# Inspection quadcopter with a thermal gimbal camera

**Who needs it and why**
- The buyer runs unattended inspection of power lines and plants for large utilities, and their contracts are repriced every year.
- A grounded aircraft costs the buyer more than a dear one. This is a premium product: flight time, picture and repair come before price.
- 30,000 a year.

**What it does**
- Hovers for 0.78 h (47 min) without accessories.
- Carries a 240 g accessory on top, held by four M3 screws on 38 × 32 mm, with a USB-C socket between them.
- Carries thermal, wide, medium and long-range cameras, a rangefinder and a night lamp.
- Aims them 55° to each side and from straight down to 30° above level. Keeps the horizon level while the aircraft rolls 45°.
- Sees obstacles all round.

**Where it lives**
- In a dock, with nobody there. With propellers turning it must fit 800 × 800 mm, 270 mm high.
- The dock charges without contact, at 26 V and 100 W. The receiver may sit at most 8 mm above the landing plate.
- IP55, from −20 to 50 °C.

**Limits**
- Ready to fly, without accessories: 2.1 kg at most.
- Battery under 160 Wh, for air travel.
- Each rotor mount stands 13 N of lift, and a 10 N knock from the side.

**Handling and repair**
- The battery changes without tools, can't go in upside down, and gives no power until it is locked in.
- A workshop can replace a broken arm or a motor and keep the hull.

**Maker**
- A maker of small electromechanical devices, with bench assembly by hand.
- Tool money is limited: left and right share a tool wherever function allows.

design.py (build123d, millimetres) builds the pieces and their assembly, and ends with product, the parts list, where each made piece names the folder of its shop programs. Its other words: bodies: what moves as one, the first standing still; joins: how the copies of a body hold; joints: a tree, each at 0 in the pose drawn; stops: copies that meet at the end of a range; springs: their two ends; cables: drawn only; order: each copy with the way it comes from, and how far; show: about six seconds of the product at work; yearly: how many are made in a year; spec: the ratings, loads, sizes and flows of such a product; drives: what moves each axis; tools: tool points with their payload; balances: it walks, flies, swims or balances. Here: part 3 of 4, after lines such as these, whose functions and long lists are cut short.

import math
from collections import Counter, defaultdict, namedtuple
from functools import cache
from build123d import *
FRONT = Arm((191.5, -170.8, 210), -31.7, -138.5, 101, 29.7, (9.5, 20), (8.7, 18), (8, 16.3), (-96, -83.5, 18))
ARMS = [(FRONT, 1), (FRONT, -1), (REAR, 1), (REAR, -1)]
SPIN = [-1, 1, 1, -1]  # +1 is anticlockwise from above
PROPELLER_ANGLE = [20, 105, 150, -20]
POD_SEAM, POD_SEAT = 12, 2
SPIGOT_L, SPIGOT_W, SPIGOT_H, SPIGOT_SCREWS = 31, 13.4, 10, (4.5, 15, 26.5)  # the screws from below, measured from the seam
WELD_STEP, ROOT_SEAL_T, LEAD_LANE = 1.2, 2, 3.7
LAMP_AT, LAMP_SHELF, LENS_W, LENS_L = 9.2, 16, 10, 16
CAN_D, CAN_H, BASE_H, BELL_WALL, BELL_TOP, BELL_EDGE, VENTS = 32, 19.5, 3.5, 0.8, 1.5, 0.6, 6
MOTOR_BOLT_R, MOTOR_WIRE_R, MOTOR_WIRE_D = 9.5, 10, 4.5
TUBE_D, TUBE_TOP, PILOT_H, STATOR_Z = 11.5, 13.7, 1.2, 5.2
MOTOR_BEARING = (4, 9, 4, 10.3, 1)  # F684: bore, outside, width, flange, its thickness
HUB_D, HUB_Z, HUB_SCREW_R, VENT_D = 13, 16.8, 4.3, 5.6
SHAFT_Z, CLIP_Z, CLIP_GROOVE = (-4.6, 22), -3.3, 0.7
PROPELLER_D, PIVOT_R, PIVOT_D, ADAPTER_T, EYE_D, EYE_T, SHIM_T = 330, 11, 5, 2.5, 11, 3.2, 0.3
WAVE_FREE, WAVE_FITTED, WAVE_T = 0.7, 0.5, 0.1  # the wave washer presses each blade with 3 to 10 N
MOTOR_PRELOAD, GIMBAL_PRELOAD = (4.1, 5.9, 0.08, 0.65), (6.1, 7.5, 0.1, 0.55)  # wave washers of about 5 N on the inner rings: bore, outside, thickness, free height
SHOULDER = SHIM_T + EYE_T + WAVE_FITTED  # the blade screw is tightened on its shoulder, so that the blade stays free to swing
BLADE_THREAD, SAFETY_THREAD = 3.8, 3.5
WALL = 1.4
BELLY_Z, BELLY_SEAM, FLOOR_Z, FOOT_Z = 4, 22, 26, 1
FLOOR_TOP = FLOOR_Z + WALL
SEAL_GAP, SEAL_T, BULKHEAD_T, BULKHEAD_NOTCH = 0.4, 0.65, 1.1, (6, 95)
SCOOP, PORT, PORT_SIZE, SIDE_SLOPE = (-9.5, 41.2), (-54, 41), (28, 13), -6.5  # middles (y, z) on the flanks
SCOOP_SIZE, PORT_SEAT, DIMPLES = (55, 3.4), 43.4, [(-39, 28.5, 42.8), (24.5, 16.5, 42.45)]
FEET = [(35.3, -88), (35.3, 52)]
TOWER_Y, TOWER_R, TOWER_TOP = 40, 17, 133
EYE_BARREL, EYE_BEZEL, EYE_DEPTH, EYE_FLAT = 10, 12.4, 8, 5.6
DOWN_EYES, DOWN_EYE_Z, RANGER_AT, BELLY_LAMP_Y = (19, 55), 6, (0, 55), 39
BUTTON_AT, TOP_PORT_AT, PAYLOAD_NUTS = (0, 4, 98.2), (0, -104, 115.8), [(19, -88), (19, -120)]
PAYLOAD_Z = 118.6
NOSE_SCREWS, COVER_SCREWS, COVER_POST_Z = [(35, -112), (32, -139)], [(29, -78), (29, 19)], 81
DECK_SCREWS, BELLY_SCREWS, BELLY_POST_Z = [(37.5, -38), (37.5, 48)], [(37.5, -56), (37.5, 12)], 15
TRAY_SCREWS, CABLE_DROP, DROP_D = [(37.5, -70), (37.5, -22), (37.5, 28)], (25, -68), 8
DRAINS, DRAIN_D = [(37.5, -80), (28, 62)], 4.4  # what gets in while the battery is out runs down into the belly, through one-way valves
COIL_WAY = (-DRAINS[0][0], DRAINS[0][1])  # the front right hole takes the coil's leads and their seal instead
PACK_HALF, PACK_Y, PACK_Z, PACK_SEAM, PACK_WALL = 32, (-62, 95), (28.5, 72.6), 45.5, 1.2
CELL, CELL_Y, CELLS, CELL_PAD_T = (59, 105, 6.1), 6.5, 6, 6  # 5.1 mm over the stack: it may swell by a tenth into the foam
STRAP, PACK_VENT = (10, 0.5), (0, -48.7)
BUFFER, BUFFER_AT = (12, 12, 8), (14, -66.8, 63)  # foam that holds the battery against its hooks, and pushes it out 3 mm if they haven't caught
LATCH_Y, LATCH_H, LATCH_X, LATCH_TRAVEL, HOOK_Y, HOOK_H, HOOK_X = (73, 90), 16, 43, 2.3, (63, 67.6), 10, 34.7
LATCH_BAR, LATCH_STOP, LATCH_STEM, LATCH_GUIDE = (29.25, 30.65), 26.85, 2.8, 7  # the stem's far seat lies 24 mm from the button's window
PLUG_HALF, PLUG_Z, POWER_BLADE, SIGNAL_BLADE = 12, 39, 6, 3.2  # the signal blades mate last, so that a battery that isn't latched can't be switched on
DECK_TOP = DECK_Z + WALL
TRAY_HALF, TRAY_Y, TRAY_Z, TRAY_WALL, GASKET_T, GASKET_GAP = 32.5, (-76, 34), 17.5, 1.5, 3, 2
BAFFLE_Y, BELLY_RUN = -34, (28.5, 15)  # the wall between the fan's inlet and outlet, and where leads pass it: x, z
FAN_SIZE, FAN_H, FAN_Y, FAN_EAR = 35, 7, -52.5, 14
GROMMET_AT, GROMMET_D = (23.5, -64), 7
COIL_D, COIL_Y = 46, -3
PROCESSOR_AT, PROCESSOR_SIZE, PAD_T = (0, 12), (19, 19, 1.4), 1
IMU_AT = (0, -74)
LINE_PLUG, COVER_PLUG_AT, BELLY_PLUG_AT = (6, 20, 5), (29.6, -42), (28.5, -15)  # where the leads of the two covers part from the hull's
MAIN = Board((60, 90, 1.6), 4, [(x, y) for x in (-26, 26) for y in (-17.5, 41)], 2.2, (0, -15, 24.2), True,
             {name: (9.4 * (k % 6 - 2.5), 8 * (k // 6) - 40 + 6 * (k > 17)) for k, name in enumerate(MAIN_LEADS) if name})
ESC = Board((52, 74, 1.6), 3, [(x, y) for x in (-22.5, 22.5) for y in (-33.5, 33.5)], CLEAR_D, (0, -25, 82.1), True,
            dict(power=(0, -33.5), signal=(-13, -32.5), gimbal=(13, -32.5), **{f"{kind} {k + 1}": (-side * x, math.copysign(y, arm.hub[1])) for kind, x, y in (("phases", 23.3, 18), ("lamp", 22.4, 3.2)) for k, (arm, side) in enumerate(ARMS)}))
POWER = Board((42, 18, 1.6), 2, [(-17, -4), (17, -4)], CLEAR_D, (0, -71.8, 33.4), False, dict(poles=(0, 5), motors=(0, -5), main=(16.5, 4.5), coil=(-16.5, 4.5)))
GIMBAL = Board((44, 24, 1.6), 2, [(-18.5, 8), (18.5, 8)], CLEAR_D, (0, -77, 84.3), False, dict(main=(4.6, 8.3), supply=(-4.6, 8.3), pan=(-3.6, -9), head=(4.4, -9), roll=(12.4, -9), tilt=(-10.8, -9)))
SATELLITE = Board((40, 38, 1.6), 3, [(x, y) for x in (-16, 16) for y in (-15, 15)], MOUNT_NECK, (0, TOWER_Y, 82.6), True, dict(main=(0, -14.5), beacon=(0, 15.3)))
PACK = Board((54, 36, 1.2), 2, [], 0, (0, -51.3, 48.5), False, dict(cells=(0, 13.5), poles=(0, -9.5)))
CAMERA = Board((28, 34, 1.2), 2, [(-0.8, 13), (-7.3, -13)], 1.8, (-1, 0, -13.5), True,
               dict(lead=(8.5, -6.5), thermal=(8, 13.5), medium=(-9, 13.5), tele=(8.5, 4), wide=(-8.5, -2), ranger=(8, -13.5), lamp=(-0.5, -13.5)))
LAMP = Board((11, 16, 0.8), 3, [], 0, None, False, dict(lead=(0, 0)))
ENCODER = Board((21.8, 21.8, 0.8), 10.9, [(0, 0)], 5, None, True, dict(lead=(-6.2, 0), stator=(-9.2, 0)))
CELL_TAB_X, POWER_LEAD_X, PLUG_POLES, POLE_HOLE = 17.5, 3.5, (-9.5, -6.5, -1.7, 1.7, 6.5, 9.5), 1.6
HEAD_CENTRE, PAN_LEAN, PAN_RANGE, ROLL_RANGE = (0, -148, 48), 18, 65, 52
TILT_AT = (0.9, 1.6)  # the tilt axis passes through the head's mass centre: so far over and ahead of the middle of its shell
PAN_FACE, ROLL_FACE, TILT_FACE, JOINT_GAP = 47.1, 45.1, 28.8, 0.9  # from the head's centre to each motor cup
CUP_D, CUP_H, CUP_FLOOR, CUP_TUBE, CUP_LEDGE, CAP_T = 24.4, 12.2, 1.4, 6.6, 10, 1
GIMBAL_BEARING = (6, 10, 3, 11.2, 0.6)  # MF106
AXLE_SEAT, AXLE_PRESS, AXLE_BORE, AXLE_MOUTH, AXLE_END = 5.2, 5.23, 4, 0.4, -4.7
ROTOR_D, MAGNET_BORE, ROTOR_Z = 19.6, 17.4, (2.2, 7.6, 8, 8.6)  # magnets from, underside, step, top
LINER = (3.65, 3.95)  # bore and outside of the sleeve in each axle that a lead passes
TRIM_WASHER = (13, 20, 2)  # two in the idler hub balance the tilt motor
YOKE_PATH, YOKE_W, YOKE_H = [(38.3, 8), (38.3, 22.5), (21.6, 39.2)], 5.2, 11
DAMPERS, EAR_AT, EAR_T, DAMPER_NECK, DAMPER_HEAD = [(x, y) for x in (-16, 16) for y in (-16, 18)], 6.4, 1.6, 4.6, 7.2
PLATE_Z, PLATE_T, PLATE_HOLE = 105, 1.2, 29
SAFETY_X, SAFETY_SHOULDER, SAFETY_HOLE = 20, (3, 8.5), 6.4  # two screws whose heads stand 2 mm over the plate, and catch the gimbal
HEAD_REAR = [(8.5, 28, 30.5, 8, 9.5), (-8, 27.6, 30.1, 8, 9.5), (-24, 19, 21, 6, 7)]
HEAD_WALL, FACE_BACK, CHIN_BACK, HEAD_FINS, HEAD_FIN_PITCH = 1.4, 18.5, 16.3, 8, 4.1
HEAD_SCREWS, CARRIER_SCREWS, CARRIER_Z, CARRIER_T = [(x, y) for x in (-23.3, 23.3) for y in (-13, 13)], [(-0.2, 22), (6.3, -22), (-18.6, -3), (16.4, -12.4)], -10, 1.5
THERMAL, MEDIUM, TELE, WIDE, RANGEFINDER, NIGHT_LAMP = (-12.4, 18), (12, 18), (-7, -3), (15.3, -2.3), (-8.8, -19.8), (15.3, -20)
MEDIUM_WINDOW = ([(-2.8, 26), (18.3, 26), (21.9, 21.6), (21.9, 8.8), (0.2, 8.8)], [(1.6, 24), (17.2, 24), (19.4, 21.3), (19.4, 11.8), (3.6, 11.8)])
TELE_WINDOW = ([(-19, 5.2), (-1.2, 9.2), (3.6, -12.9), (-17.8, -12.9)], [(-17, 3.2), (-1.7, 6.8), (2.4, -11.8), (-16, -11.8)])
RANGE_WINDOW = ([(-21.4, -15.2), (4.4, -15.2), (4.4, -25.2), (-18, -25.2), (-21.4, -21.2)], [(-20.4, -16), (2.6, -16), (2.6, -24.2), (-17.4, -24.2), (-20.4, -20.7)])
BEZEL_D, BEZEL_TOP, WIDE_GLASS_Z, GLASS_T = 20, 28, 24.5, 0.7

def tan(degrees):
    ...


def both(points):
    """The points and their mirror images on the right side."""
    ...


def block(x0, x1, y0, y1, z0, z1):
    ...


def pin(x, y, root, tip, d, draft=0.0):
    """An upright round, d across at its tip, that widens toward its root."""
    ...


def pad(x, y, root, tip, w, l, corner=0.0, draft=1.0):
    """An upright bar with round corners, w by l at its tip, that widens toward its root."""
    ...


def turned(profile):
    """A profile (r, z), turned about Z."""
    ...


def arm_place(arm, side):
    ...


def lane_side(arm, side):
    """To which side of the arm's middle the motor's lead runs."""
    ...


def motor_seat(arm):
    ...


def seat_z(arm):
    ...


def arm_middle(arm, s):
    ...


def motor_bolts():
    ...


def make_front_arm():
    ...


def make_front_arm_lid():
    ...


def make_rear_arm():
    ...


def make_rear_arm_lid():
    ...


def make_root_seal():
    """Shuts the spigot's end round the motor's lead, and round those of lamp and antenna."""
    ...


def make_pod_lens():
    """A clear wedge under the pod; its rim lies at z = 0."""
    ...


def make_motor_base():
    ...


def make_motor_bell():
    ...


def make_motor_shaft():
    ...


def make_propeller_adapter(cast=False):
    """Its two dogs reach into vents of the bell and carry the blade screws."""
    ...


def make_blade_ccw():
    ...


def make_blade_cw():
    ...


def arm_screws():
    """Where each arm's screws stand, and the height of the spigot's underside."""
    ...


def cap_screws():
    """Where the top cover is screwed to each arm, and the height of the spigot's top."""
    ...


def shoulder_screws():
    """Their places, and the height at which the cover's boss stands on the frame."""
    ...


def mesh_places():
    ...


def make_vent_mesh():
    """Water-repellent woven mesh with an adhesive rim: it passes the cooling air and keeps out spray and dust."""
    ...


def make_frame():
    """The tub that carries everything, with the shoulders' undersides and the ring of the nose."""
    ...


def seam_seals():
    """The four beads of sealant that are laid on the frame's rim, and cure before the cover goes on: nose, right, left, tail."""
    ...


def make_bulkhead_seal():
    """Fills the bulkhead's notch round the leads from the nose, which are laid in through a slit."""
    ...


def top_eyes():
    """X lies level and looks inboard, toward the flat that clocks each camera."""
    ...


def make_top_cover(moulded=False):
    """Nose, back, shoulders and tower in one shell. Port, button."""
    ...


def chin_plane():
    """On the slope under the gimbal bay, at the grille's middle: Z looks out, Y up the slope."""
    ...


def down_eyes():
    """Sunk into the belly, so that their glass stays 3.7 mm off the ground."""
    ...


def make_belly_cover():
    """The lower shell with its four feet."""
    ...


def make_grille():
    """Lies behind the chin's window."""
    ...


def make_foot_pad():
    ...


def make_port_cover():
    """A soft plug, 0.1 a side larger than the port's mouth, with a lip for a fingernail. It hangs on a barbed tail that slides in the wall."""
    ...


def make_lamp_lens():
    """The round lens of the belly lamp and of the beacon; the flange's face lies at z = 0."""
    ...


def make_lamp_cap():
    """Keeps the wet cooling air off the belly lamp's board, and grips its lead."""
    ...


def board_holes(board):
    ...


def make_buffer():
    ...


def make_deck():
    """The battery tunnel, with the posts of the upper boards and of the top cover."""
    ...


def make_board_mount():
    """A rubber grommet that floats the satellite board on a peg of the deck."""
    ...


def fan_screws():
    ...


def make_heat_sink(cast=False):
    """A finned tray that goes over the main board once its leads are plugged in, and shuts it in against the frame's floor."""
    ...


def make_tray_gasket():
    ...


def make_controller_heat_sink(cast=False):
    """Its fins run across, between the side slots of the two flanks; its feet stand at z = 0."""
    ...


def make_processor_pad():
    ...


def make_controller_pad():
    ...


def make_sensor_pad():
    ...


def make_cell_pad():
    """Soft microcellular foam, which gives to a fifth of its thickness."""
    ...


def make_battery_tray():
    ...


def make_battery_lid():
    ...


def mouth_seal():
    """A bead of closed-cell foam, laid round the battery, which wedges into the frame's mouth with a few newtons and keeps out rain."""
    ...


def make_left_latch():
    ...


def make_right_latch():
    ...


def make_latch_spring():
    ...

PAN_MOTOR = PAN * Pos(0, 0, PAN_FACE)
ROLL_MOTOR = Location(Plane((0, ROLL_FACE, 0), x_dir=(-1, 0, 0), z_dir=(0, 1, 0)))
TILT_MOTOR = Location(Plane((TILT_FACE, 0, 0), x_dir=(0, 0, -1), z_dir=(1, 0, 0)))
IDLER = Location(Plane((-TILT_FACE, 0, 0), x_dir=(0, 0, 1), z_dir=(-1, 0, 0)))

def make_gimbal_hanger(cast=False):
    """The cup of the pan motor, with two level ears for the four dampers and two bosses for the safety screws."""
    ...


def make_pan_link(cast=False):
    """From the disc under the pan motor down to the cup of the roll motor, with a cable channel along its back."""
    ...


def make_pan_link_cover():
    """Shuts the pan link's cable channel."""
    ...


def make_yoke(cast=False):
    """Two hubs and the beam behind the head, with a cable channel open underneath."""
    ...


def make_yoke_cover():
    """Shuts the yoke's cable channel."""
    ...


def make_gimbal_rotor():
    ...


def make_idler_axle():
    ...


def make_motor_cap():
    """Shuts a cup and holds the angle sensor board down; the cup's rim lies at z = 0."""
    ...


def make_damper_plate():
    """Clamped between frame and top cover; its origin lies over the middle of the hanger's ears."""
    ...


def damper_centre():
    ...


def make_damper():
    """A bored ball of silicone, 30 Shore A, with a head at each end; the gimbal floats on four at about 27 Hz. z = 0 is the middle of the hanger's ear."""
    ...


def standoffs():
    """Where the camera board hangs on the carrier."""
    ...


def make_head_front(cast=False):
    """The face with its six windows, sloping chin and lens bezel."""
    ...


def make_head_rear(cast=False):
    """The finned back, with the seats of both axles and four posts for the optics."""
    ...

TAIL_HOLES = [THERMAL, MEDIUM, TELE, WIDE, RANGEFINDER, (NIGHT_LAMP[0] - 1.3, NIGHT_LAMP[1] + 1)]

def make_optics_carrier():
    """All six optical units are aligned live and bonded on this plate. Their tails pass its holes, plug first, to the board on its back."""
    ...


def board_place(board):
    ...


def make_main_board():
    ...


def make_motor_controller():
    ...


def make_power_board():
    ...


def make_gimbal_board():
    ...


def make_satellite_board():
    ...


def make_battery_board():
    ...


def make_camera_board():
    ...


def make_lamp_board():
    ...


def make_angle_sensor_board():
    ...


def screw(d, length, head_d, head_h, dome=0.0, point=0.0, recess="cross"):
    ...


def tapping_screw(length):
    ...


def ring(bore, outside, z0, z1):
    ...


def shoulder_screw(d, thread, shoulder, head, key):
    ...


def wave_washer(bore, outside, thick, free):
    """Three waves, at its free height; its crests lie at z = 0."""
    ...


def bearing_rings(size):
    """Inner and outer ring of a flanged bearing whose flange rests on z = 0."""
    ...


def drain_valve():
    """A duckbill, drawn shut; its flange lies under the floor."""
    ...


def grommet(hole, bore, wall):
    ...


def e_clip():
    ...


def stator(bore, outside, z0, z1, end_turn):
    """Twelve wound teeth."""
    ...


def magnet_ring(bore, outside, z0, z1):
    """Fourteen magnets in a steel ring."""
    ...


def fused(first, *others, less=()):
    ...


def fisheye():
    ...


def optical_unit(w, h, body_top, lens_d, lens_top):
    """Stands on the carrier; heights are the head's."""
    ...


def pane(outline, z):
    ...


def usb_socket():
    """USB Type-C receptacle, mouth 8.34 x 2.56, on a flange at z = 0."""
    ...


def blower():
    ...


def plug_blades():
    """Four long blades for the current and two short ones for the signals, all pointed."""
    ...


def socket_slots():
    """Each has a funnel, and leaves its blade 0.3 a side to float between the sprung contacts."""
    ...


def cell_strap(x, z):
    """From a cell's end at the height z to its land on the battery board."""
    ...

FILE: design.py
def line_plug():
    """A mated pair, with the seam between its halves."""
    w, l, h = LINE_PLUG
    return fused(pad(0, 0, 0, h, w, l, 1, 0), less=[block(-w, w, -0.2, 0.2, h - 0.6, h + 1)])


def solder_tails(board, place):
    return [place * pin(x, board.sockets["poles"][1], board.size[2] + 0.5, -0.5, POLE_HOLE - 0.2) for x in PLUG_POLES]


def battery_plug():
    return fused(block(-PLUG_HALF, PLUG_HALF, PACK_Y[0] - 7.7, PACK_Y[0] - 0.3, POWER.at[2] + POWER.size[2], PLUG_Z + 4), *plug_blades(), *solder_tails(POWER, board_place(POWER)))


def battery_socket():
    return fused(block(-PLUG_HALF, PLUG_HALF, PACK_Y[0] + 0.02, PACK.at[1] - PACK.size[2], PLUG_Z - 4.9, PACK_SEAM - 0.1), *solder_tails(PACK, PACK_BOARD), less=socket_slots())


# ---------------------------------------------------------------- places that assembly, joints and cables share
HEAD = Pos(HEAD_CENTRE)
CAMERA_HEAD = HEAD * Rot(90, 0, 0) * Pos(0, -TILT_AT[0], -TILT_AT[1])
GIMBAL_MOTORS = [HEAD * at for at in (PAN_MOTOR, ROLL_MOTOR, TILT_MOTOR)]
GIMBAL_CUPS = [*GIMBAL_MOTORS, HEAD * IDLER]
MOTORS = [arm_place(arm, side) * motor_seat(arm) for arm, side in ARMS]
ROTORS = [at * Rot(0, 0, angle - arm_place(*arm).orientation.Z) for at, arm, angle in zip(MOTORS, ARMS, PROPELLER_ANGLE)]
PIVOTS = [at * Rot(0, 0, turn) * Pos(PIVOT_R, 0, CAN_H + ADAPTER_T) for at in ROTORS for turn in (0, 180)]
POD_LAMPS = [arm_place(arm, side) * Pos(LAMP_AT, 0, seat_z(arm) - LAMP_SHELF) for arm, side in ARMS]
UPSIDE_DOWN = Rot(0, 180, 0)
ROUND_LAMPS = [Pos(0, BELLY_LAMP_Y, BELLY_Z + WALL) * UPSIDE_DOWN, Pos(0, TOWER_Y, TOWER_TOP - WALL)]
EYES = [*top_eyes(), *down_eyes()]
ROOT_ENDS = [arm_place(arm, side) * Location(Plane((arm.seam - SPIGOT_L, 0, arm.level), x_dir=(0, lane_side(arm, side), 0), z_dir=(-1, 0, 0))) for arm, side in ARMS]
BULKHEAD_HOLE = (0, -95.6, (BULKHEAD_NOTCH[1] + FRONT.level + SEAL_GAP) / 2)
COVER_PLUGS = [Pos(x, y, DECK_TOP) for x, y in both([COVER_PLUG_AT])]
BELLY_PLUGS = [Pos(x, y, TRAY_Z) * UPSIDE_DOWN for x, y in both([BELLY_PLUG_AT])]
PORTS = [*(Location(Plane((side * PORT_SEAT, *PORT), x_dir=(0, 1, tan(SIDE_SLOPE)), z_dir=(side, 0, 0))) for side in (1, -1)), Pos(TOP_PORT_AT) * Rot(0, 0, 180)]
SOCKETS = [PORTS[0] * Pos(-1, 0, -0.98) * Rot(2.3, 0, 0), PORTS[1] * Pos(-1, 0, -0.98) * Rot(-2.3, 0, 0), PORTS[2] * Pos(-1, 0, -WALL)]
LATCHES = [Location(Plane((0, 0, PACK_SEAM), x_dir=(0, 1, 0), z_dir=(side, 0, 0))) for side in (1, -1)]
PACK_BOARD = Pos(PACK.at) * Rot(90, 0, 0)
PROCESSOR = Pos(PROCESSOR_AT[0], MAIN.at[1] + PROCESSOR_AT[1], MAIN.at[2] - MAIN.size[2])
CELL_Z = PACK_Z[0] + PACK_WALL
ANTENNA_H = 16


def antenna_place(arm, side):
    """Flat against one wall of the fin; the antenna hangs from its origin."""
    start, end, height = arm.fin
    s, lean = (start + end) / 2, 0.55 / (height + 2.75)
    top = arm_middle(arm, s) + arm.middle[1] / 2 + height - 4.5
    return arm_place(arm, side) * Pos(s, 1.17 + 2.25 * lean, top) * Rot(math.degrees(lean), 0, 0)


def spot(place, *point):
    return tuple((place * Pos(*point)).position)


def way(place, *direction):
    return tuple((place * Pos(*direction)).position - place.position)


# ---------------------------------------------------------------- wiring
def lead(d, colour, *points, body="frame"):
    """A cable along straight runs between the points, bent at three diameters where the runs leave room. A body's name in the list holds for the points after it."""
    marks = []
    for point in points:
        if isinstance(point, str):
            body = point
        else:
            marks.append((body, Vector(point)))
    ways = [(b - a).normalized() for (_, a), (_, b) in zip(marks, marks[1:])]
    runs = [(b - a).length for (_, a), (_, b) in zip(marks, marks[1:])]
    through = [(*marks[0], ways[0])]
    for k, (on, corner) in enumerate(marks[1:-1]):
        reach = min(max(3.3 * d * tan(ways[k].get_angle(ways[k + 1]) / 2), 1), *(run * (0.9 if j in (0, len(runs) - 1) else 0.48) for j, run in ((k, runs[k]), (k + 1, runs[k + 1]))))
        through += [(on, corner - ways[k] * reach, ways[k]), (on, corner + ways[k + 1] * reach, ways[k + 1])]
    through.append((*marks[-1], ways[-1]))
    return {"d": d, "finish": f"{colour} rubber", "through": [[on, [round(v, 3) for v in at], [round(v, 3) for v in along]] for on, at, along in through]}


def socket_at(board, name, height=0.8, place=None):
    """A point so high over the parts' side of a board, at one of its sockets."""
    return spot(place or board_place(board), *board.sockets[name], board.size[2] + height)


# The leads that drop through deck and floor to the main board, by side and by their place in the opening
DROPS = {1: ["power", "motors", "radio 1", "radio 3", "eye 1", "eye 3", "port 1", "port 3", "button"], -1: ["gimbal", "radio 2", "radio 4", "eye 2", "eye 4", "port 2", "satellite", "imu"]}


def in_bundle(middle, side, r, angle):
    return side * (middle[0] + r * math.cos(math.radians(angle))), middle[1] + r * math.sin(math.radians(angle))


def to_main(name, height=78):
    """From over the opening down to the lead's socket."""
    side, k = next((side, names.index(name)) for side, names in DROPS.items() if name in names)
    (x, y), end = in_bundle(CABLE_DROP, side, 1.85 * (k > 0), 45 * k), socket_at(MAIN, name, 1.4)
    along_edge = [] if name in ("radio 1", "radio 2") else [(x - side * 3, -59, 20.4)]  # the front antennas' sockets lie next to the openings
    return [(x, y, height), (x, y, 21), *along_edge, (0.8 * end[0], end[1] - 5, 20.4), end]


def from_belly(name, side, k):
    """Up through a grommet of the tray, to the lead's socket."""
    (x, y), end = in_bundle(GROMMET_AT, side, 0.75, 45 + 90 * k), socket_at(MAIN, name, 1.4)
    return [(x, y, 12), (x, y, 22.6), (x - side * 2, -59.5, 21), (0.8 * end[0], end[1] - 5, 20.4), end]


def plug_end(place, k, end):
    """Pole group k at the front (-1) or rear (1) end of a line plug, and a point 6 mm out from it."""
    return [spot(place, 1.1 * (-1) ** k, end * (LINE_PLUG[1] / 2 + out), LINE_PLUG[2] / 2 + 1.1 * (-1) ** (k // 2)) for out in (0, 6)]


def through_bulkhead(k):
    """From the dry side to the wet: lead 0 lies in the middle, and six round it."""
    (x, z), (_, y, middle) = in_bundle((0, 0), 1, 1.2 * (k > 0), 60 * k), BULKHEAD_HOLE
    return [(x, y + 7, middle + z), (x, y - 4, middle + z)]


def along_arm(arm, side, y, z, start=-24):
    """Down the inside of an arm and out of its root, y to the side of its middle and z over it."""
    place = arm_place(arm, side)
    inside = [(start, 0.5 * y, arm_middle(arm, start) - 2 + z), (arm.seam + 22, y, arm_middle(arm, arm.seam + 22) - 2 + z), (arm.seam + 3, y, arm.level + z), (arm.seam - SPIGOT_L - ROOT_SEAL_T - 4, y, arm.level + z)]
    return [spot(place, s, y * lane_side(arm, side), z) for s, y, z in inside]


def arm_leads(k):
    arm, side = ARMS[k]
    front = arm is FRONT
    pad_of = lambda kind, height: socket_at(ESC, f"{kind} {k + 1}", -ESC.size[2] - height)
    over_deck = (side * 38, -62, 97) if front else (side * 37.5, 22, 86)
    phases = lead(2.8, "black", spot(MOTORS[k], -MOTOR_WIRE_R, 0, STATOR_Z - 1.3), spot(MOTORS[k], -MOTOR_WIRE_R, 0, -13), *along_arm(arm, side, LEAD_LANE, 0), over_deck,
                  *([] if front else [(side * 35, 6, 89)]), pad_of("phases", 9), pad_of("phases", 0))
    lamp = lead(1.1, "red", spot(POD_LAMPS[k], 0, 0, LAMP.size[2]), spot(POD_LAMPS[k], 0, 0, 5), spot(POD_LAMPS[k], -14, 0, 1.5), *along_arm(arm, side, -LEAD_LANE, -0.6, -27),
                (side * 38, -74, 92) if front else (side * 39, 30, 82), (side * 36, -40, 85) if front else (side * 38, 0, 83), pad_of("lamp", 6), pad_of("lamp", 0.8))
    foot_of = lambda down: spot(antenna_place(arm, side), 0, -0.4, -ANTENNA_H - down)
    coax = lead(1.1, "grey", foot_of(0), foot_of(5), *along_arm(arm, side, -LEAD_LANE, 0.6)[1:], *([(side * 36, -78, 95), (side * 34, -70, 89)] if front else [(side * 37, 38, 79), (side * 35.5, 20, 76), (side * 35.5, -62, 76)]),
                *to_main(f"radio {k + 1}", 85 if front else 78))
    return [phases, lamp, coax]


def gimbal_route(lane, last):
    """From the nose through the hollow axles, as far as the cup of that number; lane keeps the leads side by side.
    Each lead is a bundle of micro-coaxial cores with a plug 2.6 wide, which passes the axles' liners."""
    pan, roll, tilt, idler = GIMBAL_CUPS
    over, socket = CUP_H - 0.7, (-ENCODER.sockets["lead"][0], 2, CUP_LEDGE + ENCODER.size[2] + 0.55)
    arrive = lambda cup, x: [spot(cup, x, 8.5, over), spot(cup, *socket)]
    points = [(1.7 * lane, -107, 94.5), spot(pan, lane, 16, over)]  # slack for the dampers
    if last == 0:
        return points + arrive(pan, lane)
    points += [spot(pan, lane, 0, over), "pan link", spot(pan, lane, 0, AXLE_END - 2.9), spot(HEAD, lane, 31, 33.6), spot(HEAD, lane, 40.6, 24.8), spot(HEAD, lane, 49, 15.5), spot(roll, -lane, 15, over)]
    if last == 1:
        return points + arrive(roll, -lane)
    side, cup = (1, tilt) if last == 2 else (-1, idler)
    points += [spot(roll, -lane, 0, over), "yoke", spot(HEAD, lane, YOKE_PATH[2][1], 0), *(spot(HEAD, side * x, y, 0) for x, y in YOKE_PATH[:0:-1]), spot(HEAD, side * YOKE_PATH[0][0], 16, 0), spot(cup, 0, 11.5, over - 0.3)]
    if last == 2:
        return points + arrive(cup, 0)
    # A turn and a half of slack in the idler hub winds and unwinds with the tilt
    points += [spot(cup, *in_bundle((0, 0), 1, r, 100 + 45 * k), z) for k, (r, z) in enumerate(zip([8.6] * 5 + [8.2, 7.8, 7.4] + [7] * 4, [11, 9.5, 8] + [7.5] * 5 + [8.5, 9.5, 10.5, over]))]
    (y, z), board = TILT_AT, CAMERA_HEAD * board_place(CAMERA)
    points += [spot(cup, 0, 0, over), "head", spot(cup, 0, 0, AXLE_END - 3.2), spot(CAMERA_HEAD, -23.15, y, z - 7.5), spot(CAMERA_HEAD, -23.15, y, -11.5), spot(CAMERA_HEAD, -20, -8, -14), spot(CAMERA_HEAD, -15, -7, -16.5)]
    return [*points, socket_at(CAMERA, "lead", 1, board)]


def optics_tail(name, at, edge):
    """A flat tail through the carrier, round the camera board's edge, and to the unit's own socket."""
    board = CAMERA_HEAD * board_place(CAMERA)
    between, behind = (CARRIER_Z + CAMERA.at[2]) / 2, CAMERA.at[2] - CAMERA.size[2] - 1.5
    points = [(*at, CARRIER_Z + CARRIER_T), *([(*at, between), (*edge, between)] if edge != at else []), (*edge, behind)]
    return lead(0.2, "orange", *(spot(CAMERA_HEAD, *p) for p in points), socket_at(CAMERA, name, 1, board), body="head")


def cover_leads():
    """The top cover's units. Their leads part at the two plugs on the deck, so that the cover comes off by itself."""
    runs = {"port 3": (1.4, 0, 0, [spot(SOCKETS[2], 0, 0, -6.8), spot(SOCKETS[2], 0, 0, -15), *through_bulkhead(0)[::-1], (14, -74, 99)]),
            "button": (1, 0, 1, [(BUTTON_AT[0] + 4.5, BUTTON_AT[1], BUTTON_AT[2] - 5), (21, -14, 92.5), (29, -16, 86)])}
    for k, side in enumerate((1, -1)):
        round_the_dampers = [(side * 24, -152, 102.6), (side * 24, -151.5, 108.3), (side * 25.8, -143, 108.3), (side * 25.8, -113, 108.3), (side * 18, -104, 108.3), (side * 7, -103, 99.5)]
        runs[f"eye {k + 1}"] = (1.1, k, 2, [spot(EYES[k], 0, 0, -EYE_DEPTH), spot(EYES[k], 0, 0, -10), *round_the_dampers, *through_bulkhead(6 - 3 * k)[::-1], (side * 15, -76, 98)])
        runs[f"eye {k + 3}"] = (1.1, k, 3, [spot(EYES[2 + k], 0, 0, -EYE_DEPTH), spot(EYES[2 + k], 0, 0, -11), (side * 27, 50, 81), (side * 34, 28, 79), (side * 34, -6, 78)])
    found = []
    for name, (d, k, pole, points) in runs.items():
        side = (-1) ** k
        over_the_sink = [(side * (29 + pole), -48, 98), (side * (29 + pole), -20, 87)] if points[-1][1] < -70 else []
        found += [lead(d, "black", *points, *over_the_sink, *plug_end(COVER_PLUGS[k], pole, 1)[::-1]), lead(d, "black", *plug_end(COVER_PLUGS[k], pole, -1), *to_main(name, 80))]
    return found


def belly_leads():
    """The belly cover's units. Their leads part at the two plugs under the tray, so that the belly comes off by itself."""
    (run_x, run_z), (signals, coil) = BELLY_RUN, BELLY_PLUGS
    runs = {"eye 5": (1.1, [spot(EYES[4], 0, 0, -EYE_DEPTH), spot(EYES[4], 0, 0, -12), (29.5, 40, 13)]), "eye 6": (1.1, [spot(EYES[5], 0, 0, -EYE_DEPTH), spot(EYES[5], 0, 0, -12), (0, 46, 15), (27.5, 38, 14)]),
            "ranger": (1, [(0, RANGER_AT[1], BELLY_Z + WALL + 5), (0, RANGER_AT[1], 14), (12, 46, 13.5), (29, 37, 12)]), "lamp": (1, [(0, BELLY_LAMP_Y, BELLY_Z + WALL + 3), (0, BELLY_LAMP_Y, 13), (27, 35, 12.5)])}
    found = [lead(1, "red", (-FAN_SIZE / 2, FAN_Y, 13), (-22, FAN_Y - 2, 12.5), *from_belly("fan", -1, 0))]
    for k, (name, (d, points)) in enumerate(runs.items()):
        found += [lead(d, "black", *points, *plug_end(signals, k, 1)[::-1]), lead(d, "black", *plug_end(signals, k, -1), (run_x + 1.8 - 1.2 * k, BAFFLE_Y - 10, run_z), *from_belly(name, 1, k))]
    for k, lane in enumerate((-1, 1)):  # the coil's two leads rise through the floor
        (x, y), (hole_x, hole_y, top) = COIL_WAY, socket_at(POWER, "coil", 0)
        found += [lead(1.8, "red", (lane - 19, COIL_Y + 12 + 1.4 * lane, 7.4), (1.5 * lane - 29, 22 + lane, 7.6), (lane - run_x, 16, 15), *plug_end(coil, k, 1)[::-1]),
                  lead(1.8, "red", *plug_end(coil, k, -1), (1.6 * lane - run_x, -48, run_z), (-31, -56, 12), (x + lane, y, 12), (x + lane, y, 45 - lane),
                       (hole_x - 7, -76, 45 - lane), (hole_x, hole_y - 1.7 * lane, 44 - lane), (hole_x, hole_y - 1.7 * lane, top))]
    return found


def cables():
    plug, esc_power = socket_at(POWER, "motors", 0), socket_at(ESC, "power", 0)
    found = [*(cable for k in range(4) for cable in arm_leads(k)), *cover_leads(), *belly_leads()]
    found += [lead(3, colour, (x, plug[1], plug[2]), (x, plug[1], 59.5), (x, -59.3, 77), (x, *esc_power[1:])) for x, colour in ((-POWER_LEAD_X, "red"), (POWER_LEAD_X, "black"))]
    found += [
        lead(1.6, "red", socket_at(POWER, "main"), socket_at(POWER, "main", 9), *to_main("power", 45)),
        lead(1.2, "white", socket_at(ESC, "signal"), (15, -62.5, 77.5), (21, -63.5, 77.5), *to_main("motors", 77.5)),
        lead(1.4, "red", socket_at(ESC, "gimbal"), (-13, -57.5, 76.5), (-13, -63.6, 76.5), (-13, -63.6, 89), socket_at(GIMBAL, "supply", 6), socket_at(GIMBAL, "supply")),
        lead(1.4, "white", socket_at(GIMBAL, "main"), socket_at(GIMBAL, "main", 8), *to_main("gimbal", 93)),
        lead(1.1, "white", (-8, IMU_AT[1], DECK_TOP + 4.5), (-21, IMU_AT[1], DECK_TOP + 4.5), *to_main("imu", DECK_TOP + 4.5)),
        lead(1.4, "white", socket_at(SATELLITE, "main"), (-4, 18, 77), (-17, 12, 75.5), (-17, -63, 75.5), *to_main("satellite", 77)),
    ]
    found += [lead(1.4, "black", (side * 38.5, PORT[0] - 5.4, PORT[1] + 0.6), (side * 38.5, -63, 42), (side * 37, -64.5, 48), *to_main(f"port {k + 1}", 48)) for k, side in enumerate((1, -1))]
    for x, colour in ((-0.5, "red"), (0.5, "black")):  # up the tower to the beacon
        run = [socket_at(SATELLITE, "beacon", -SATELLITE.size[2] - height)[1:] for height in (0.8, 6)] + [(53.5, 95), (53.5, 125), (TOWER_Y, 125), (TOWER_Y, TOWER_TOP - WALL - 3)]
        found.append(lead(0.8, colour, *((x, y, z) for y, z in run)))
    for last, (name, lane, place) in enumerate((("pan", 0, 2), ("roll", 0.9, 1), ("tilt", -0.9, 4), ("head", 0, 5))):
        found.append(lead(0.9, "black", socket_at(GIMBAL, name), socket_at(GIMBAL, name, 5), (socket_at(GIMBAL, name)[0] / 3, -84, 96), *through_bulkhead(place), *gimbal_route(lane, last)))
    for at, on in zip(GIMBAL_MOTORS, ("frame", "pan link", "yoke")):  # flat flex from each sensor board to its stator
        found.append(lead(0.2, "orange", *(spot(at, r, 0, z) for r, z in ((10.2, CUP_LEDGE), (10.1, 1.7), (8, 1.7))), body=on))
    edges = {"thermal": (-9, 18.5), "medium": (8, 18.5), "tele": (-16.5, 4), "wide": WIDE, "ranger": RANGEFINDER, "lamp": (-0.5, -18.5)}
    found += [optics_tail(name, at, edge) for (name, edge), at in zip(edges.items(), TAIL_HOLES)]
    z, taps = CELL_Z + 20, PACK.at[2] + PACK.sockets["cells"][1]
    return [*found, lead(0.6, "white", (0, CELL_Y - CELL[1] / 2, z), (0, -48, z), (0, -48, taps), (0, PACK.at[1], taps), body="battery")]  # balance and thermistor leads


if __name__ == "__main__":
    short_screw, middle_screw, long_screw = (tapping_screw(length) for length in (6.5, 8, 9.5))
    motor_screw, adapter_screw, pivot_screw = screw(2.5, 5, 4.7, 1.4, 1.1, recess=1.5), screw(2, 5, 3.8, 2, recess=1.5), shoulder_screw(3, BLADE_THREAD, (PIVOT_D, SHOULDER), (9, 1.6), 2)
    board_screw, fan_screw, head_screw, optics_screw = screw(2, 4, 4, 1.6, 0.8), screw(2, 10, 4, 1.6, 0.8), screw(1.6, 5, 3.2, 1.3, 0.6), screw(1.6, 4, 3.2, 1.3, 0.6)
    front_arm, front_lid, rear_arm, rear_lid, pod_lens = make_front_arm(), make_front_arm_lid(), make_rear_arm(), make_rear_arm_lid(), make_pod_lens()
    base, bell, shaft, adapter, blade_cw, blade_ccw = make_motor_base(), make_motor_bell(), make_motor_shaft(), make_propeller_adapter(), make_blade_cw(), make_blade_ccw()
    motor_stator, motor_magnets = stator(TUBE_D + 0.06, 26, STATOR_Z, STATOR_Z + 11, 1.3), magnet_ring(26.6, CAN_D - 2 * BELL_WALL - 0.06, STATOR_Z - 0.7, CAN_H - BELL_TOP)
    gimbal_stator, gimbal_magnets = stator(12, 17, 1.9, 6.9, 0.35), magnet_ring(MAGNET_BORE, ROTOR_D, ROTOR_Z[0], ROTOR_Z[2])
    motor_inner, motor_outer = bearing_rings(MOTOR_BEARING)
    gimbal_inner, gimbal_outer = bearing_rings(GIMBAL_BEARING)
    motor_bearings = [at * seat for at in MOTORS for seat in (Pos(0, 0, -PILOT_H) * UPSIDE_DOWN, Pos(0, 0, TUBE_TOP))]
    gimbal_bearings = [*(at * seat for at in GIMBAL_MOTORS for seat in (UPSIDE_DOWN, Pos(0, 0, CUP_TUBE))), HEAD * IDLER * UPSIDE_DOWN]
    clip, blade_shim, blade_spring = e_clip(), ring(5.1, 9, 0, SHIM_T), wave_washer(5.2, 8.5, WAVE_T, WAVE_FREE)
    motor_spring, gimbal_spring, safety_screw = wave_washer(*MOTOR_PRELOAD), wave_washer(*GIMBAL_PRELOAD), shoulder_screw(2, SAFETY_THREAD, SAFETY_SHOULDER, (8.5, 1.2), 1.5)
    root_seal, vent_mesh, buffer, plug_pair, board_nut = make_root_seal(), make_vent_mesh(), make_buffer(), line_plug(), ring(2, 3, -3, 0)
    trim_washer, standoff = ring(*TRIM_WASHER[:2], 0, TRIM_WASHER[2]), ring(1.6, 3.04, CAMERA.at[2], CARRIER_Z + CARRIER_T)
    nose_seal, right_seal, left_seal, tail_seal = seam_seals()
    lamp_board, lamp_lens, port_cover, foot_pad, mount, spring = make_lamp_board(), make_lamp_lens(), make_port_cover(), make_foot_pad(), make_board_mount(), make_latch_spring()
    gimbal_rotor, cap, sensor_board, damper = make_gimbal_rotor(), make_motor_cap(), make_angle_sensor_board(), make_damper()
    eye, socket, antenna, nut = fisheye(), usb_socket(), block(-2, 2, -0.8, 0, -ANTENNA_H, 0), ring(3, 4, -4, 0)
    cell = pad(0, CELL_Y, 0, CELL[2], *CELL[:2], 2, 0)
    tray_grommet, floor_grommet, valve = grommet(GROMMET_D, 2.8, TRAY_WALL), grommet(DROP_D, 5.2, WALL), drain_valve()
    liner, lead_bush = ring(*LINER, AXLE_END - 0.1, ROTOR_Z[-1] + 0.1), ring(2.7, MOTOR_WIRE_D + 0.3, 0, BASE_H)
    rim = FLOOR_Z - GASKET_GAP

    assembly = Compound(children=[
        Location() * make_frame(),  # Frame-1
        Location() * make_top_cover(),  # Top cover-1
        Location() * make_belly_cover(),  # Belly cover-1
        Location() * make_deck(),  # Deck-1
        Location() * nose_seal,  # Nose seal-1
        Location() * right_seal,  # Right seal-1
        Location() * left_seal,  # Left seal-1
        Location() * tail_seal,  # Tail seal-1
        Pos(BULKHEAD_HOLE) * Rot(-90, 0, 0) * make_bulkhead_seal(),  # Bulkhead seal-1
        *[at * vent_mesh for at in mesh_places()],  # Vent mesh
        *[Pos(at) * Rot(-90, 0, 0) * buffer for at in both([BUFFER_AT])],  # Buffer
        *[at * plug_pair for at in COVER_PLUGS],  # Cover plug
        BELLY_PLUGS[0] * line_plug(),  # Belly plug-1
        BELLY_PLUGS[1] * line_plug(),  # Coil plug-1
        chin_plane() * Pos(0, 0, -WALL) * make_grille(),  # Grille-1
        *[Pos(x, y) * foot_pad for x, y in both(FEET)],  # Foot pad
        *[at * port_cover for at in PORTS],  # Port cover
        *[at * socket for at in SOCKETS],  # USB-C socket
        *[Pos(x, y, PAYLOAD_Z) * nut for x, y in both(PAYLOAD_NUTS)],  # Accessory nut
        Pos(BUTTON_AT) * turned([(0, -6), (4.5, -6), (4.5, 0), (5.6, 0), (5.3, 0.7), (3.9, 0.7), (3.9, 0.4), (3.6, 0.4), (3.4, 1), (0, 1.1)]),  # Power button-1
        *[at * eye for at in EYES],  # Vision camera
        Pos(*RANGER_AT, BELLY_Z + WALL) * fused(pad(0, 0, 0, 5, 22, 11, 1, 0), pad(0, 0, 0, -WALL, 18, 8, 1.9, 0), less=[pin(x, 0, -2, -1, 5.5) for x in (-4.5, 4.5)]),  # Infrared sensor-1
        *[at * lamp_lens for at in ROUND_LAMPS],  # Lamp lens
        *[at * Pos(0, 0, -1.2 - LAMP.size[2]) * lamp_board for at in ROUND_LAMPS],  # White lamp board
        Pos(0, BELLY_LAMP_Y, BELLY_Z + WALL) * make_lamp_cap(),  # Lamp cap-1
        Pos(0, COIL_Y, BELLY_Z + WALL) * fused(pin(0, 0, 1.4, 2.5, COIL_D), ring(18, COIL_D - 2, 0, 1.4)),  # Charging coil-1
        # arms
        *[arm_place(*arm) * front_arm for arm in ARMS[:2]],  # Front arm
        *[arm_place(*arm) * front_lid for arm in ARMS[:2]],  # Front arm lid
        *[arm_place(*arm) * rear_arm for arm in ARMS[2:]],  # Rear arm
        *[arm_place(*arm) * rear_lid for arm in ARMS[2:]],  # Rear arm lid
        *[at * pod_lens for at in POD_LAMPS[:2]],  # Front pod lens
        *[at * pod_lens for at in POD_LAMPS[2:]],  # Rear pod lens
        *[at * Pos(0, 0, LAMP.size[2]) * UPSIDE_DOWN * lamp_board for at in POD_LAMPS],  # Green lamp board
        *[antenna_place(*arm) * antenna for arm in ARMS],  # Radio antenna
        *[at * root_seal for at in ROOT_ENDS],  # Root seal
        # motors and propellers
        *[at * base for at in MOTORS],  # Motor base
        *[at * motor_stator for at in MOTORS],  # Motor stator
        *[at * Pos(-MOTOR_WIRE_R, 0) * lead_bush for at in MOTORS],  # Lead bush
        *[at * motor_outer for at in motor_bearings],  # Motor bearing outer ring
        *[at * motor_inner for at in motor_bearings],  # Motor bearing inner ring
        *[at * bell for at in ROTORS],  # Motor bell
        *[at * motor_magnets for at in ROTORS],  # Motor magnet ring
        *[at * shaft for at in ROTORS],  # Motor shaft
        *[at * Pos(0, 0, -PILOT_H - MOTOR_BEARING[4]) * motor_spring for at in MOTORS],  # Motor preload washer
        *[at * Pos(0, 0, CLIP_Z) * clip for at in MOTORS],  # Shaft clip
        *[at * Pos(x, y, -POD_SEAT) * UPSIDE_DOWN * motor_screw for at in MOTORS for x, y in motor_bolts()],  # Motor screw
        *[at * Pos(0, 0, CAN_H) * adapter for at in ROTORS],  # Propeller adapter

        *[at * Pos(0, y, CAN_H + ADAPTER_T) * adapter_screw for at in ROTORS for y in (-HUB_SCREW_R, HUB_SCREW_R)],  # Adapter screw
        *[at * Pos(0, 0, SHIM_T + EYE_T / 2) * blade_cw for k, at in enumerate(PIVOTS) if SPIN[k // 2] < 0],  # Clockwise blade
        *[at * Pos(0, 0, SHIM_T + EYE_T / 2) * blade_ccw for k, at in enumerate(PIVOTS) if SPIN[k // 2] > 0],  # Anticlockwise blade
        *[at * blade_shim for at in PIVOTS],  # Blade washer
        *[at * Pos(0, 0, SHOULDER) * blade_spring for at in PIVOTS],  # Wave washer
        *[at * Pos(0, 0, SHOULDER) * pivot_screw for at in PIVOTS],  # Blade screw
        # boards and cooling
        board_place(MAIN) * make_main_board(),  # Main board-1
        *[Pos(x, y, MAIN.at[2]) * UPSIDE_DOWN * board_nut for x, y in board_holes(MAIN)],  # Board nut
        PROCESSOR * pad(0, 0, 0, -PROCESSOR_SIZE[2], *PROCESSOR_SIZE[:2], 0, 0),  # Processor-1
        PROCESSOR * Pos(0, 0, -PROCESSOR_SIZE[2] - 0.9 * PAD_T) * make_processor_pad(),  # Processor pad-1
        Location() * make_heat_sink(),  # Heat sink-1
        Pos(0, 0, rim) * make_tray_gasket(),  # Tray gasket-1
        *[Pos(x, y, TRAY_Z) * tray_grommet for x, y in both([GROMMET_AT])],  # Tray grommet
        *[Pos(x, y, FLOOR_Z) * floor_grommet for x, y in both([CABLE_DROP])],  # Floor grommet
        *[Pos(x, y, FLOOR_Z) * valve for x, y in both(DRAINS) if (x, y) != COIL_WAY],  # Drain valve
        Pos(*COIL_WAY, FLOOR_Z) * fused(pin(0, 0, -0.8, WALL + 0.8, DRAIN_D + 0.4), less=[pin(x, 0, -1, 3, 1.7) for x in (-1, 1)]),  # Coil lead seal-1
        Pos(0, FAN_Y, TRAY_Z) * blower(),  # Fan-1
        board_place(ESC) * make_motor_controller(),  # Motor controller-1
        Pos(ESC.at) * Pos(0, 0, -0.1 * PAD_T) * make_controller_pad(),  # Controller pad-1
        Pos(ESC.at) * make_controller_heat_sink(),  # Controller heat sink-1
        board_place(POWER) * make_power_board(),  # Power board-1
        Location() * battery_plug(),  # Battery plug-1
        board_place(GIMBAL) * make_gimbal_board(),  # Gimbal board-1
        Pos(*IMU_AT, DECK_TOP) * make_sensor_pad(),  # Sensor pad-1
        Pos(*IMU_AT, DECK_TOP + 2) * pad(0, 0, 0, 5.5, 16, 13, 1, 0),  # Inertial unit-1
        *[Pos(x, y, DECK_TOP) * mount for x, y in board_holes(SATELLITE)],  # Board mount
        board_place(SATELLITE) * make_satellite_board(),  # Satellite board-1
        Pos(SATELLITE.at) * pin(0, 0, 0, 40, 23, 1),  # Satellite antenna-1
        # battery
        Location() * make_battery_tray(),  # Battery tray-1
        Location() * make_battery_lid(),  # Battery lid-1
        *[Pos(0, 0, CELL_Z + k * CELL[2]) * cell for k in range(CELLS)],  # Cell
        Pos(0, CELL_Y, CELL_Z + CELLS * CELL[2] - 0.45) * make_cell_pad(),  # Cell pad-1
        PACK_BOARD * make_battery_board(),  # Battery board-1
        Location() * battery_socket(),  # Battery socket-1
        Location() * cell_strap(-CELL_TAB_X, CELL_Z + CELLS * CELL[2] - 3),  # Plus strap-1
        Location() * cell_strap(CELL_TAB_X, CELL_Z + 3),  # Minus strap-1
        Pos(*PACK_VENT, CELL_Z) * pin(0, 0, 0, 0.2, 4.5),  # Vent patch-1
        Location() * mouth_seal(),  # Mouth seal-1
        LATCHES[0] * make_left_latch(),  # Left latch-1
        LATCHES[1] * make_right_latch(),  # Right latch-1
        *[at * Pos(sum(LATCH_Y) / 2, 0, LATCH_STOP) * spring for at in LATCHES],  # Latch spring
        # gimbal
        Pos(0, damper_centre().Y, PLATE_Z) * make_damper_plate(),  # Damper plate-1
        *[Pos(damper_centre()) * Pos(x, y) * damper for x, y in DAMPERS],  # Damper
        HEAD * PAN_MOTOR * make_gimbal_hanger(),  # Gimbal hanger-1
        HEAD * make_pan_link(),  # Pan link-1
        HEAD * make_pan_link_cover(),  # Pan link cover-1
        HEAD * make_yoke(),  # Yoke-1
        HEAD * Pos(0, 0, -YOKE_H / 2) * make_yoke_cover(),  # Yoke cover-1
        *[at * gimbal_stator for at in GIMBAL_MOTORS],  # Gimbal stator
        *[at * gimbal_magnets for at in GIMBAL_MOTORS],  # Gimbal magnet ring
        *[at * gimbal_rotor for at in GIMBAL_MOTORS],  # Gimbal rotor
        HEAD * IDLER * make_idler_axle(),  # Idler axle-1
        *[at * gimbal_outer for at in gimbal_bearings],  # Gimbal bearing outer ring
        *[at * gimbal_inner for at in gimbal_bearings],  # Gimbal bearing inner ring
        *[at * Pos(0, 0, (GIMBAL_PRELOAD[3] - GIMBAL_BEARING[4] - JOINT_GAP) / 2) * gimbal_spring for at in GIMBAL_MOTORS],  # Gimbal preload washer
        *[at * liner for at in (*GIMBAL_MOTORS[:2], HEAD * IDLER)],  # Axle liner
        HEAD * TILT_MOTOR * pin(0, 0, AXLE_END, AXLE_END + 5, AXLE_BORE + 0.5),  # Axle plug-1
        HEAD * IDLER * ring(0.8, LINER[0] + 0.35, AXLE_END + 0.5, AXLE_END + 4.5),  # Wire seal-1
        *[HEAD * IDLER * Pos(0, 0, CUP_FLOOR + k * TRIM_WASHER[2]) * trim_washer for k in range(2)],  # Trim washer
        *[at * Pos(0, 0, CUP_LEDGE + ENCODER.size[2]) * UPSIDE_DOWN * sensor_board for at in GIMBAL_MOTORS],  # Angle sensor board
        *[at * Pos(0, 0, CUP_H) * cap for at in GIMBAL_CUPS],  # Motor cap
        # camera head
        CAMERA_HEAD * make_head_front(),  # Head front-1
        CAMERA_HEAD * make_head_rear(),  # Head rear-1
        CAMERA_HEAD * Pos(0, 0, CARRIER_Z) * make_optics_carrier(),  # Optics carrier-1
        CAMERA_HEAD * board_place(CAMERA) * make_camera_board(),  # Camera board-1
        *[CAMERA_HEAD * Pos(x, y) * standoff for x, y in standoffs()],  # Standoff
        CAMERA_HEAD * Pos(*THERMAL) * optical_unit(14.6, 15, 8, 13, 17.4),  # Thermal camera-1
        CAMERA_HEAD * Pos(*MEDIUM) * optical_unit(14.6, 15, 11, 11, 17.4),  # Medium tele camera-1
        CAMERA_HEAD * Pos(*TELE) * optical_unit(18, 18, 10, 15.5, 17.4),  # Tele camera-1
        CAMERA_HEAD * Pos(*WIDE) * optical_unit(14, 14, 14, 11, 23.5),  # Wide camera-1
        CAMERA_HEAD * Pos(*RANGEFINDER) * fused(pad(0, 0, CARRIER_Z + CARRIER_T, 13, 21, 8.4, 2.5, 0), *(pin(x, 0, 13, 15.2, 7) for x in (-5, 5))),  # Rangefinder-1
        CAMERA_HEAD * Pos(*NIGHT_LAMP) * optical_unit(9, 9, 5, 8.4, 15.2),  # Night lamp-1
        CAMERA_HEAD * Pos(*THERMAL) * pin(0, 0, FACE_BACK, FACE_BACK - GLASS_T, 14.2),  # Thermal window-1
        CAMERA_HEAD * pane(MEDIUM_WINDOW[1], FACE_BACK),  # Medium tele window-1
        CAMERA_HEAD * pane(TELE_WINDOW[1], FACE_BACK),  # Tele window-1
        CAMERA_HEAD * Pos(*WIDE) * pin(0, 0, WIDE_GLASS_Z, WIDE_GLASS_Z - GLASS_T, 13.2),  # Wide window-1
        CAMERA_HEAD * pane(RANGE_WINDOW[1], CHIN_BACK),  # Rangefinder window-1
        CAMERA_HEAD * Pos(*NIGHT_LAMP) * pin(0, 0, CHIN_BACK, CHIN_BACK - GLASS_T, 9.8),  # Night lamp window-1
        # screws
        *[CAMERA_HEAD * Pos(x, y, HEAD_REAR[0][0] - 2.4) * UPSIDE_DOWN * head_screw for x, y in HEAD_SCREWS],  # Head screw
        *[CAMERA_HEAD * Pos(x, y, CARRIER_Z + CARRIER_T) * optics_screw for x, y in CARRIER_SCREWS],  # Carrier screw
        *[CAMERA_HEAD * Pos(x, y, CAMERA.at[2] - CAMERA.size[2]) * UPSIDE_DOWN * optics_screw for x, y in standoffs()],  # Camera board screw
        *[Pos(damper_centre()) * Pos(x, 0, EAR_T / 2 + SAFETY_SHOULDER[1]) * safety_screw for x in (SAFETY_X, -SAFETY_X)],  # Safety screw
        *[Pos(x, y, z - WALL) * UPSIDE_DOWN * long_screw for x, y, z in arm_screws()],  # Arm screw
        *[Pos(x, y, z + WALL) * middle_screw for x, y, z in cap_screws()],  # Cap screw
        *[Pos(x, y, z - WALL) * UPSIDE_DOWN * middle_screw for x, y, z in shoulder_screws()],  # Shoulder screw
        *[Pos(x, y, PLATE_Z + PLATE_T + WALL) * long_screw for x, y in both(NOSE_SCREWS)],  # Nose screw
        *[Pos(x, y, BELLY_POST_Z - WALL) * UPSIDE_DOWN * long_screw for x, y in both(BELLY_SCREWS)],  # Belly screw
        *[Pos(x, y, COVER_POST_Z + WALL) * middle_screw for x, y in both(COVER_SCREWS)],  # Cover screw
        *[Pos(x, y, ESC.at[2] + 0.8 * PAD_T + 1.6) * long_screw for x, y in board_holes(ESC)],  # Controller screw
        *[Pos(x, y, FLOOR_TOP + WALL) * short_screw for x, y in both(DECK_SCREWS)],  # Deck screw
        *[Pos(x, y, rim - TRAY_WALL) * UPSIDE_DOWN * long_screw for x, y in both(TRAY_SCREWS)],  # Heat sink screw
        *[Pos(x, y, board.at[2] + board.size[2]) * short_screw for board in (POWER, GIMBAL) for x, y in board_holes(board)],  # Board screw
        *[Pos(x, y, MAIN.at[2] - MAIN.size[2]) * UPSIDE_DOWN * board_screw for x, y in board_holes(MAIN)],  # Main board screw
        *[Pos(x, y, TRAY_Z - FAN_H) * UPSIDE_DOWN * fan_screw for x, y in fan_screws()],  # Fan screw
    ])


# ---------------------------------------------------------------- product
def copies(name, *numbers):
    return [f"{name}-{k}" for k in numbers]


def first(name, count):
    return copies(name, *range(1, count + 1))


def made(name, material, finish, folder=None, **more):
    return {name: {"folder": folder or name.lower().replace(" ", "_"), "material": material, "finish": finish, **more}}


def bought(name, what, finish, grams=None, **more):
    return {name: {"bought": what, "finish": finish, **({"grams": grams} if grams else {}), **more}}


def put(names, direction=None, travel=30):
    step = {"put": [names] if isinstance(names, str) else names}
    return {**step, "from": [round(v, 6) for v in direction], "travel": travel} if direction else step


def bearing(kind, k):
    return [f"{kind} bearing outer ring-{k}", f"{kind} bearing inner ring-{k}"]


def axle_insert(k):
    """Leads pass the axles of pan, roll and idler in a liner; that of the tilt motor is plugged."""
    return ["Axle liner-1", "Axle liner-2", "Axle plug-1", "Axle liner-3"][k - 1]


def blade_name(k):
    """The blade on pivot k, counted from 0."""
    return f"{'Anticlockwise' if SPIN[k // 2] > 0 else 'Clockwise'} blade-{2 * SPIN[: k // 2].count(SPIN[k // 2]) + k % 2 + 1}"


UP, DOWN, AFT, AHEAD = (0, 0, 1), (0, 0, -1), (0, 1, 0), (0, -1, 0)
SHELL, METAL, DARK, BLACK = "#a4a9ad plastic", "#7d8287 paint", "#2c2e31 paint", "#1c1d1f plastic"
ROTOR_NAMES = [f"{place} rotor" for place in ("front left", "front right", "rear left", "rear right")]
ARM_NAMES = [(f"{end} arm-{k}", f"{end} arm lid-{k}", f"{end} pod lens-{k}") for end in ("Front", "Rear") for k in (1, 2)]
OPTIC_NAMES = ["Thermal camera-1", "Medium tele camera-1", "Tele camera-1", "Wide camera-1", "Rangefinder-1", "Night lamp-1"]
WINDOW_NAMES = [name.replace(" camera", "").replace("-1", " window-1") for name in OPTIC_NAMES]
CUP_OWNERS, AXLES = ["Gimbal hanger-1", "Pan link-1", "Yoke-1", "Yoke-1"], [*first("Gimbal rotor", 3), "Idler axle-1"]
AXLE_OWNERS = ["Pan link-1", "Yoke-1", "Head rear-1", "Head rear-1"]
LINED_AXLES, SEAM_SEALS = [*AXLES[:2], AXLES[3]], [f"{place} seal" for place in ("Nose", "Right", "Left", "Tail")]
GIMBAL_BEARINGS = [(1, 2), (3, 4), (5, 6), (7,)]  # the idler has one, so that only the motor's side locates the head
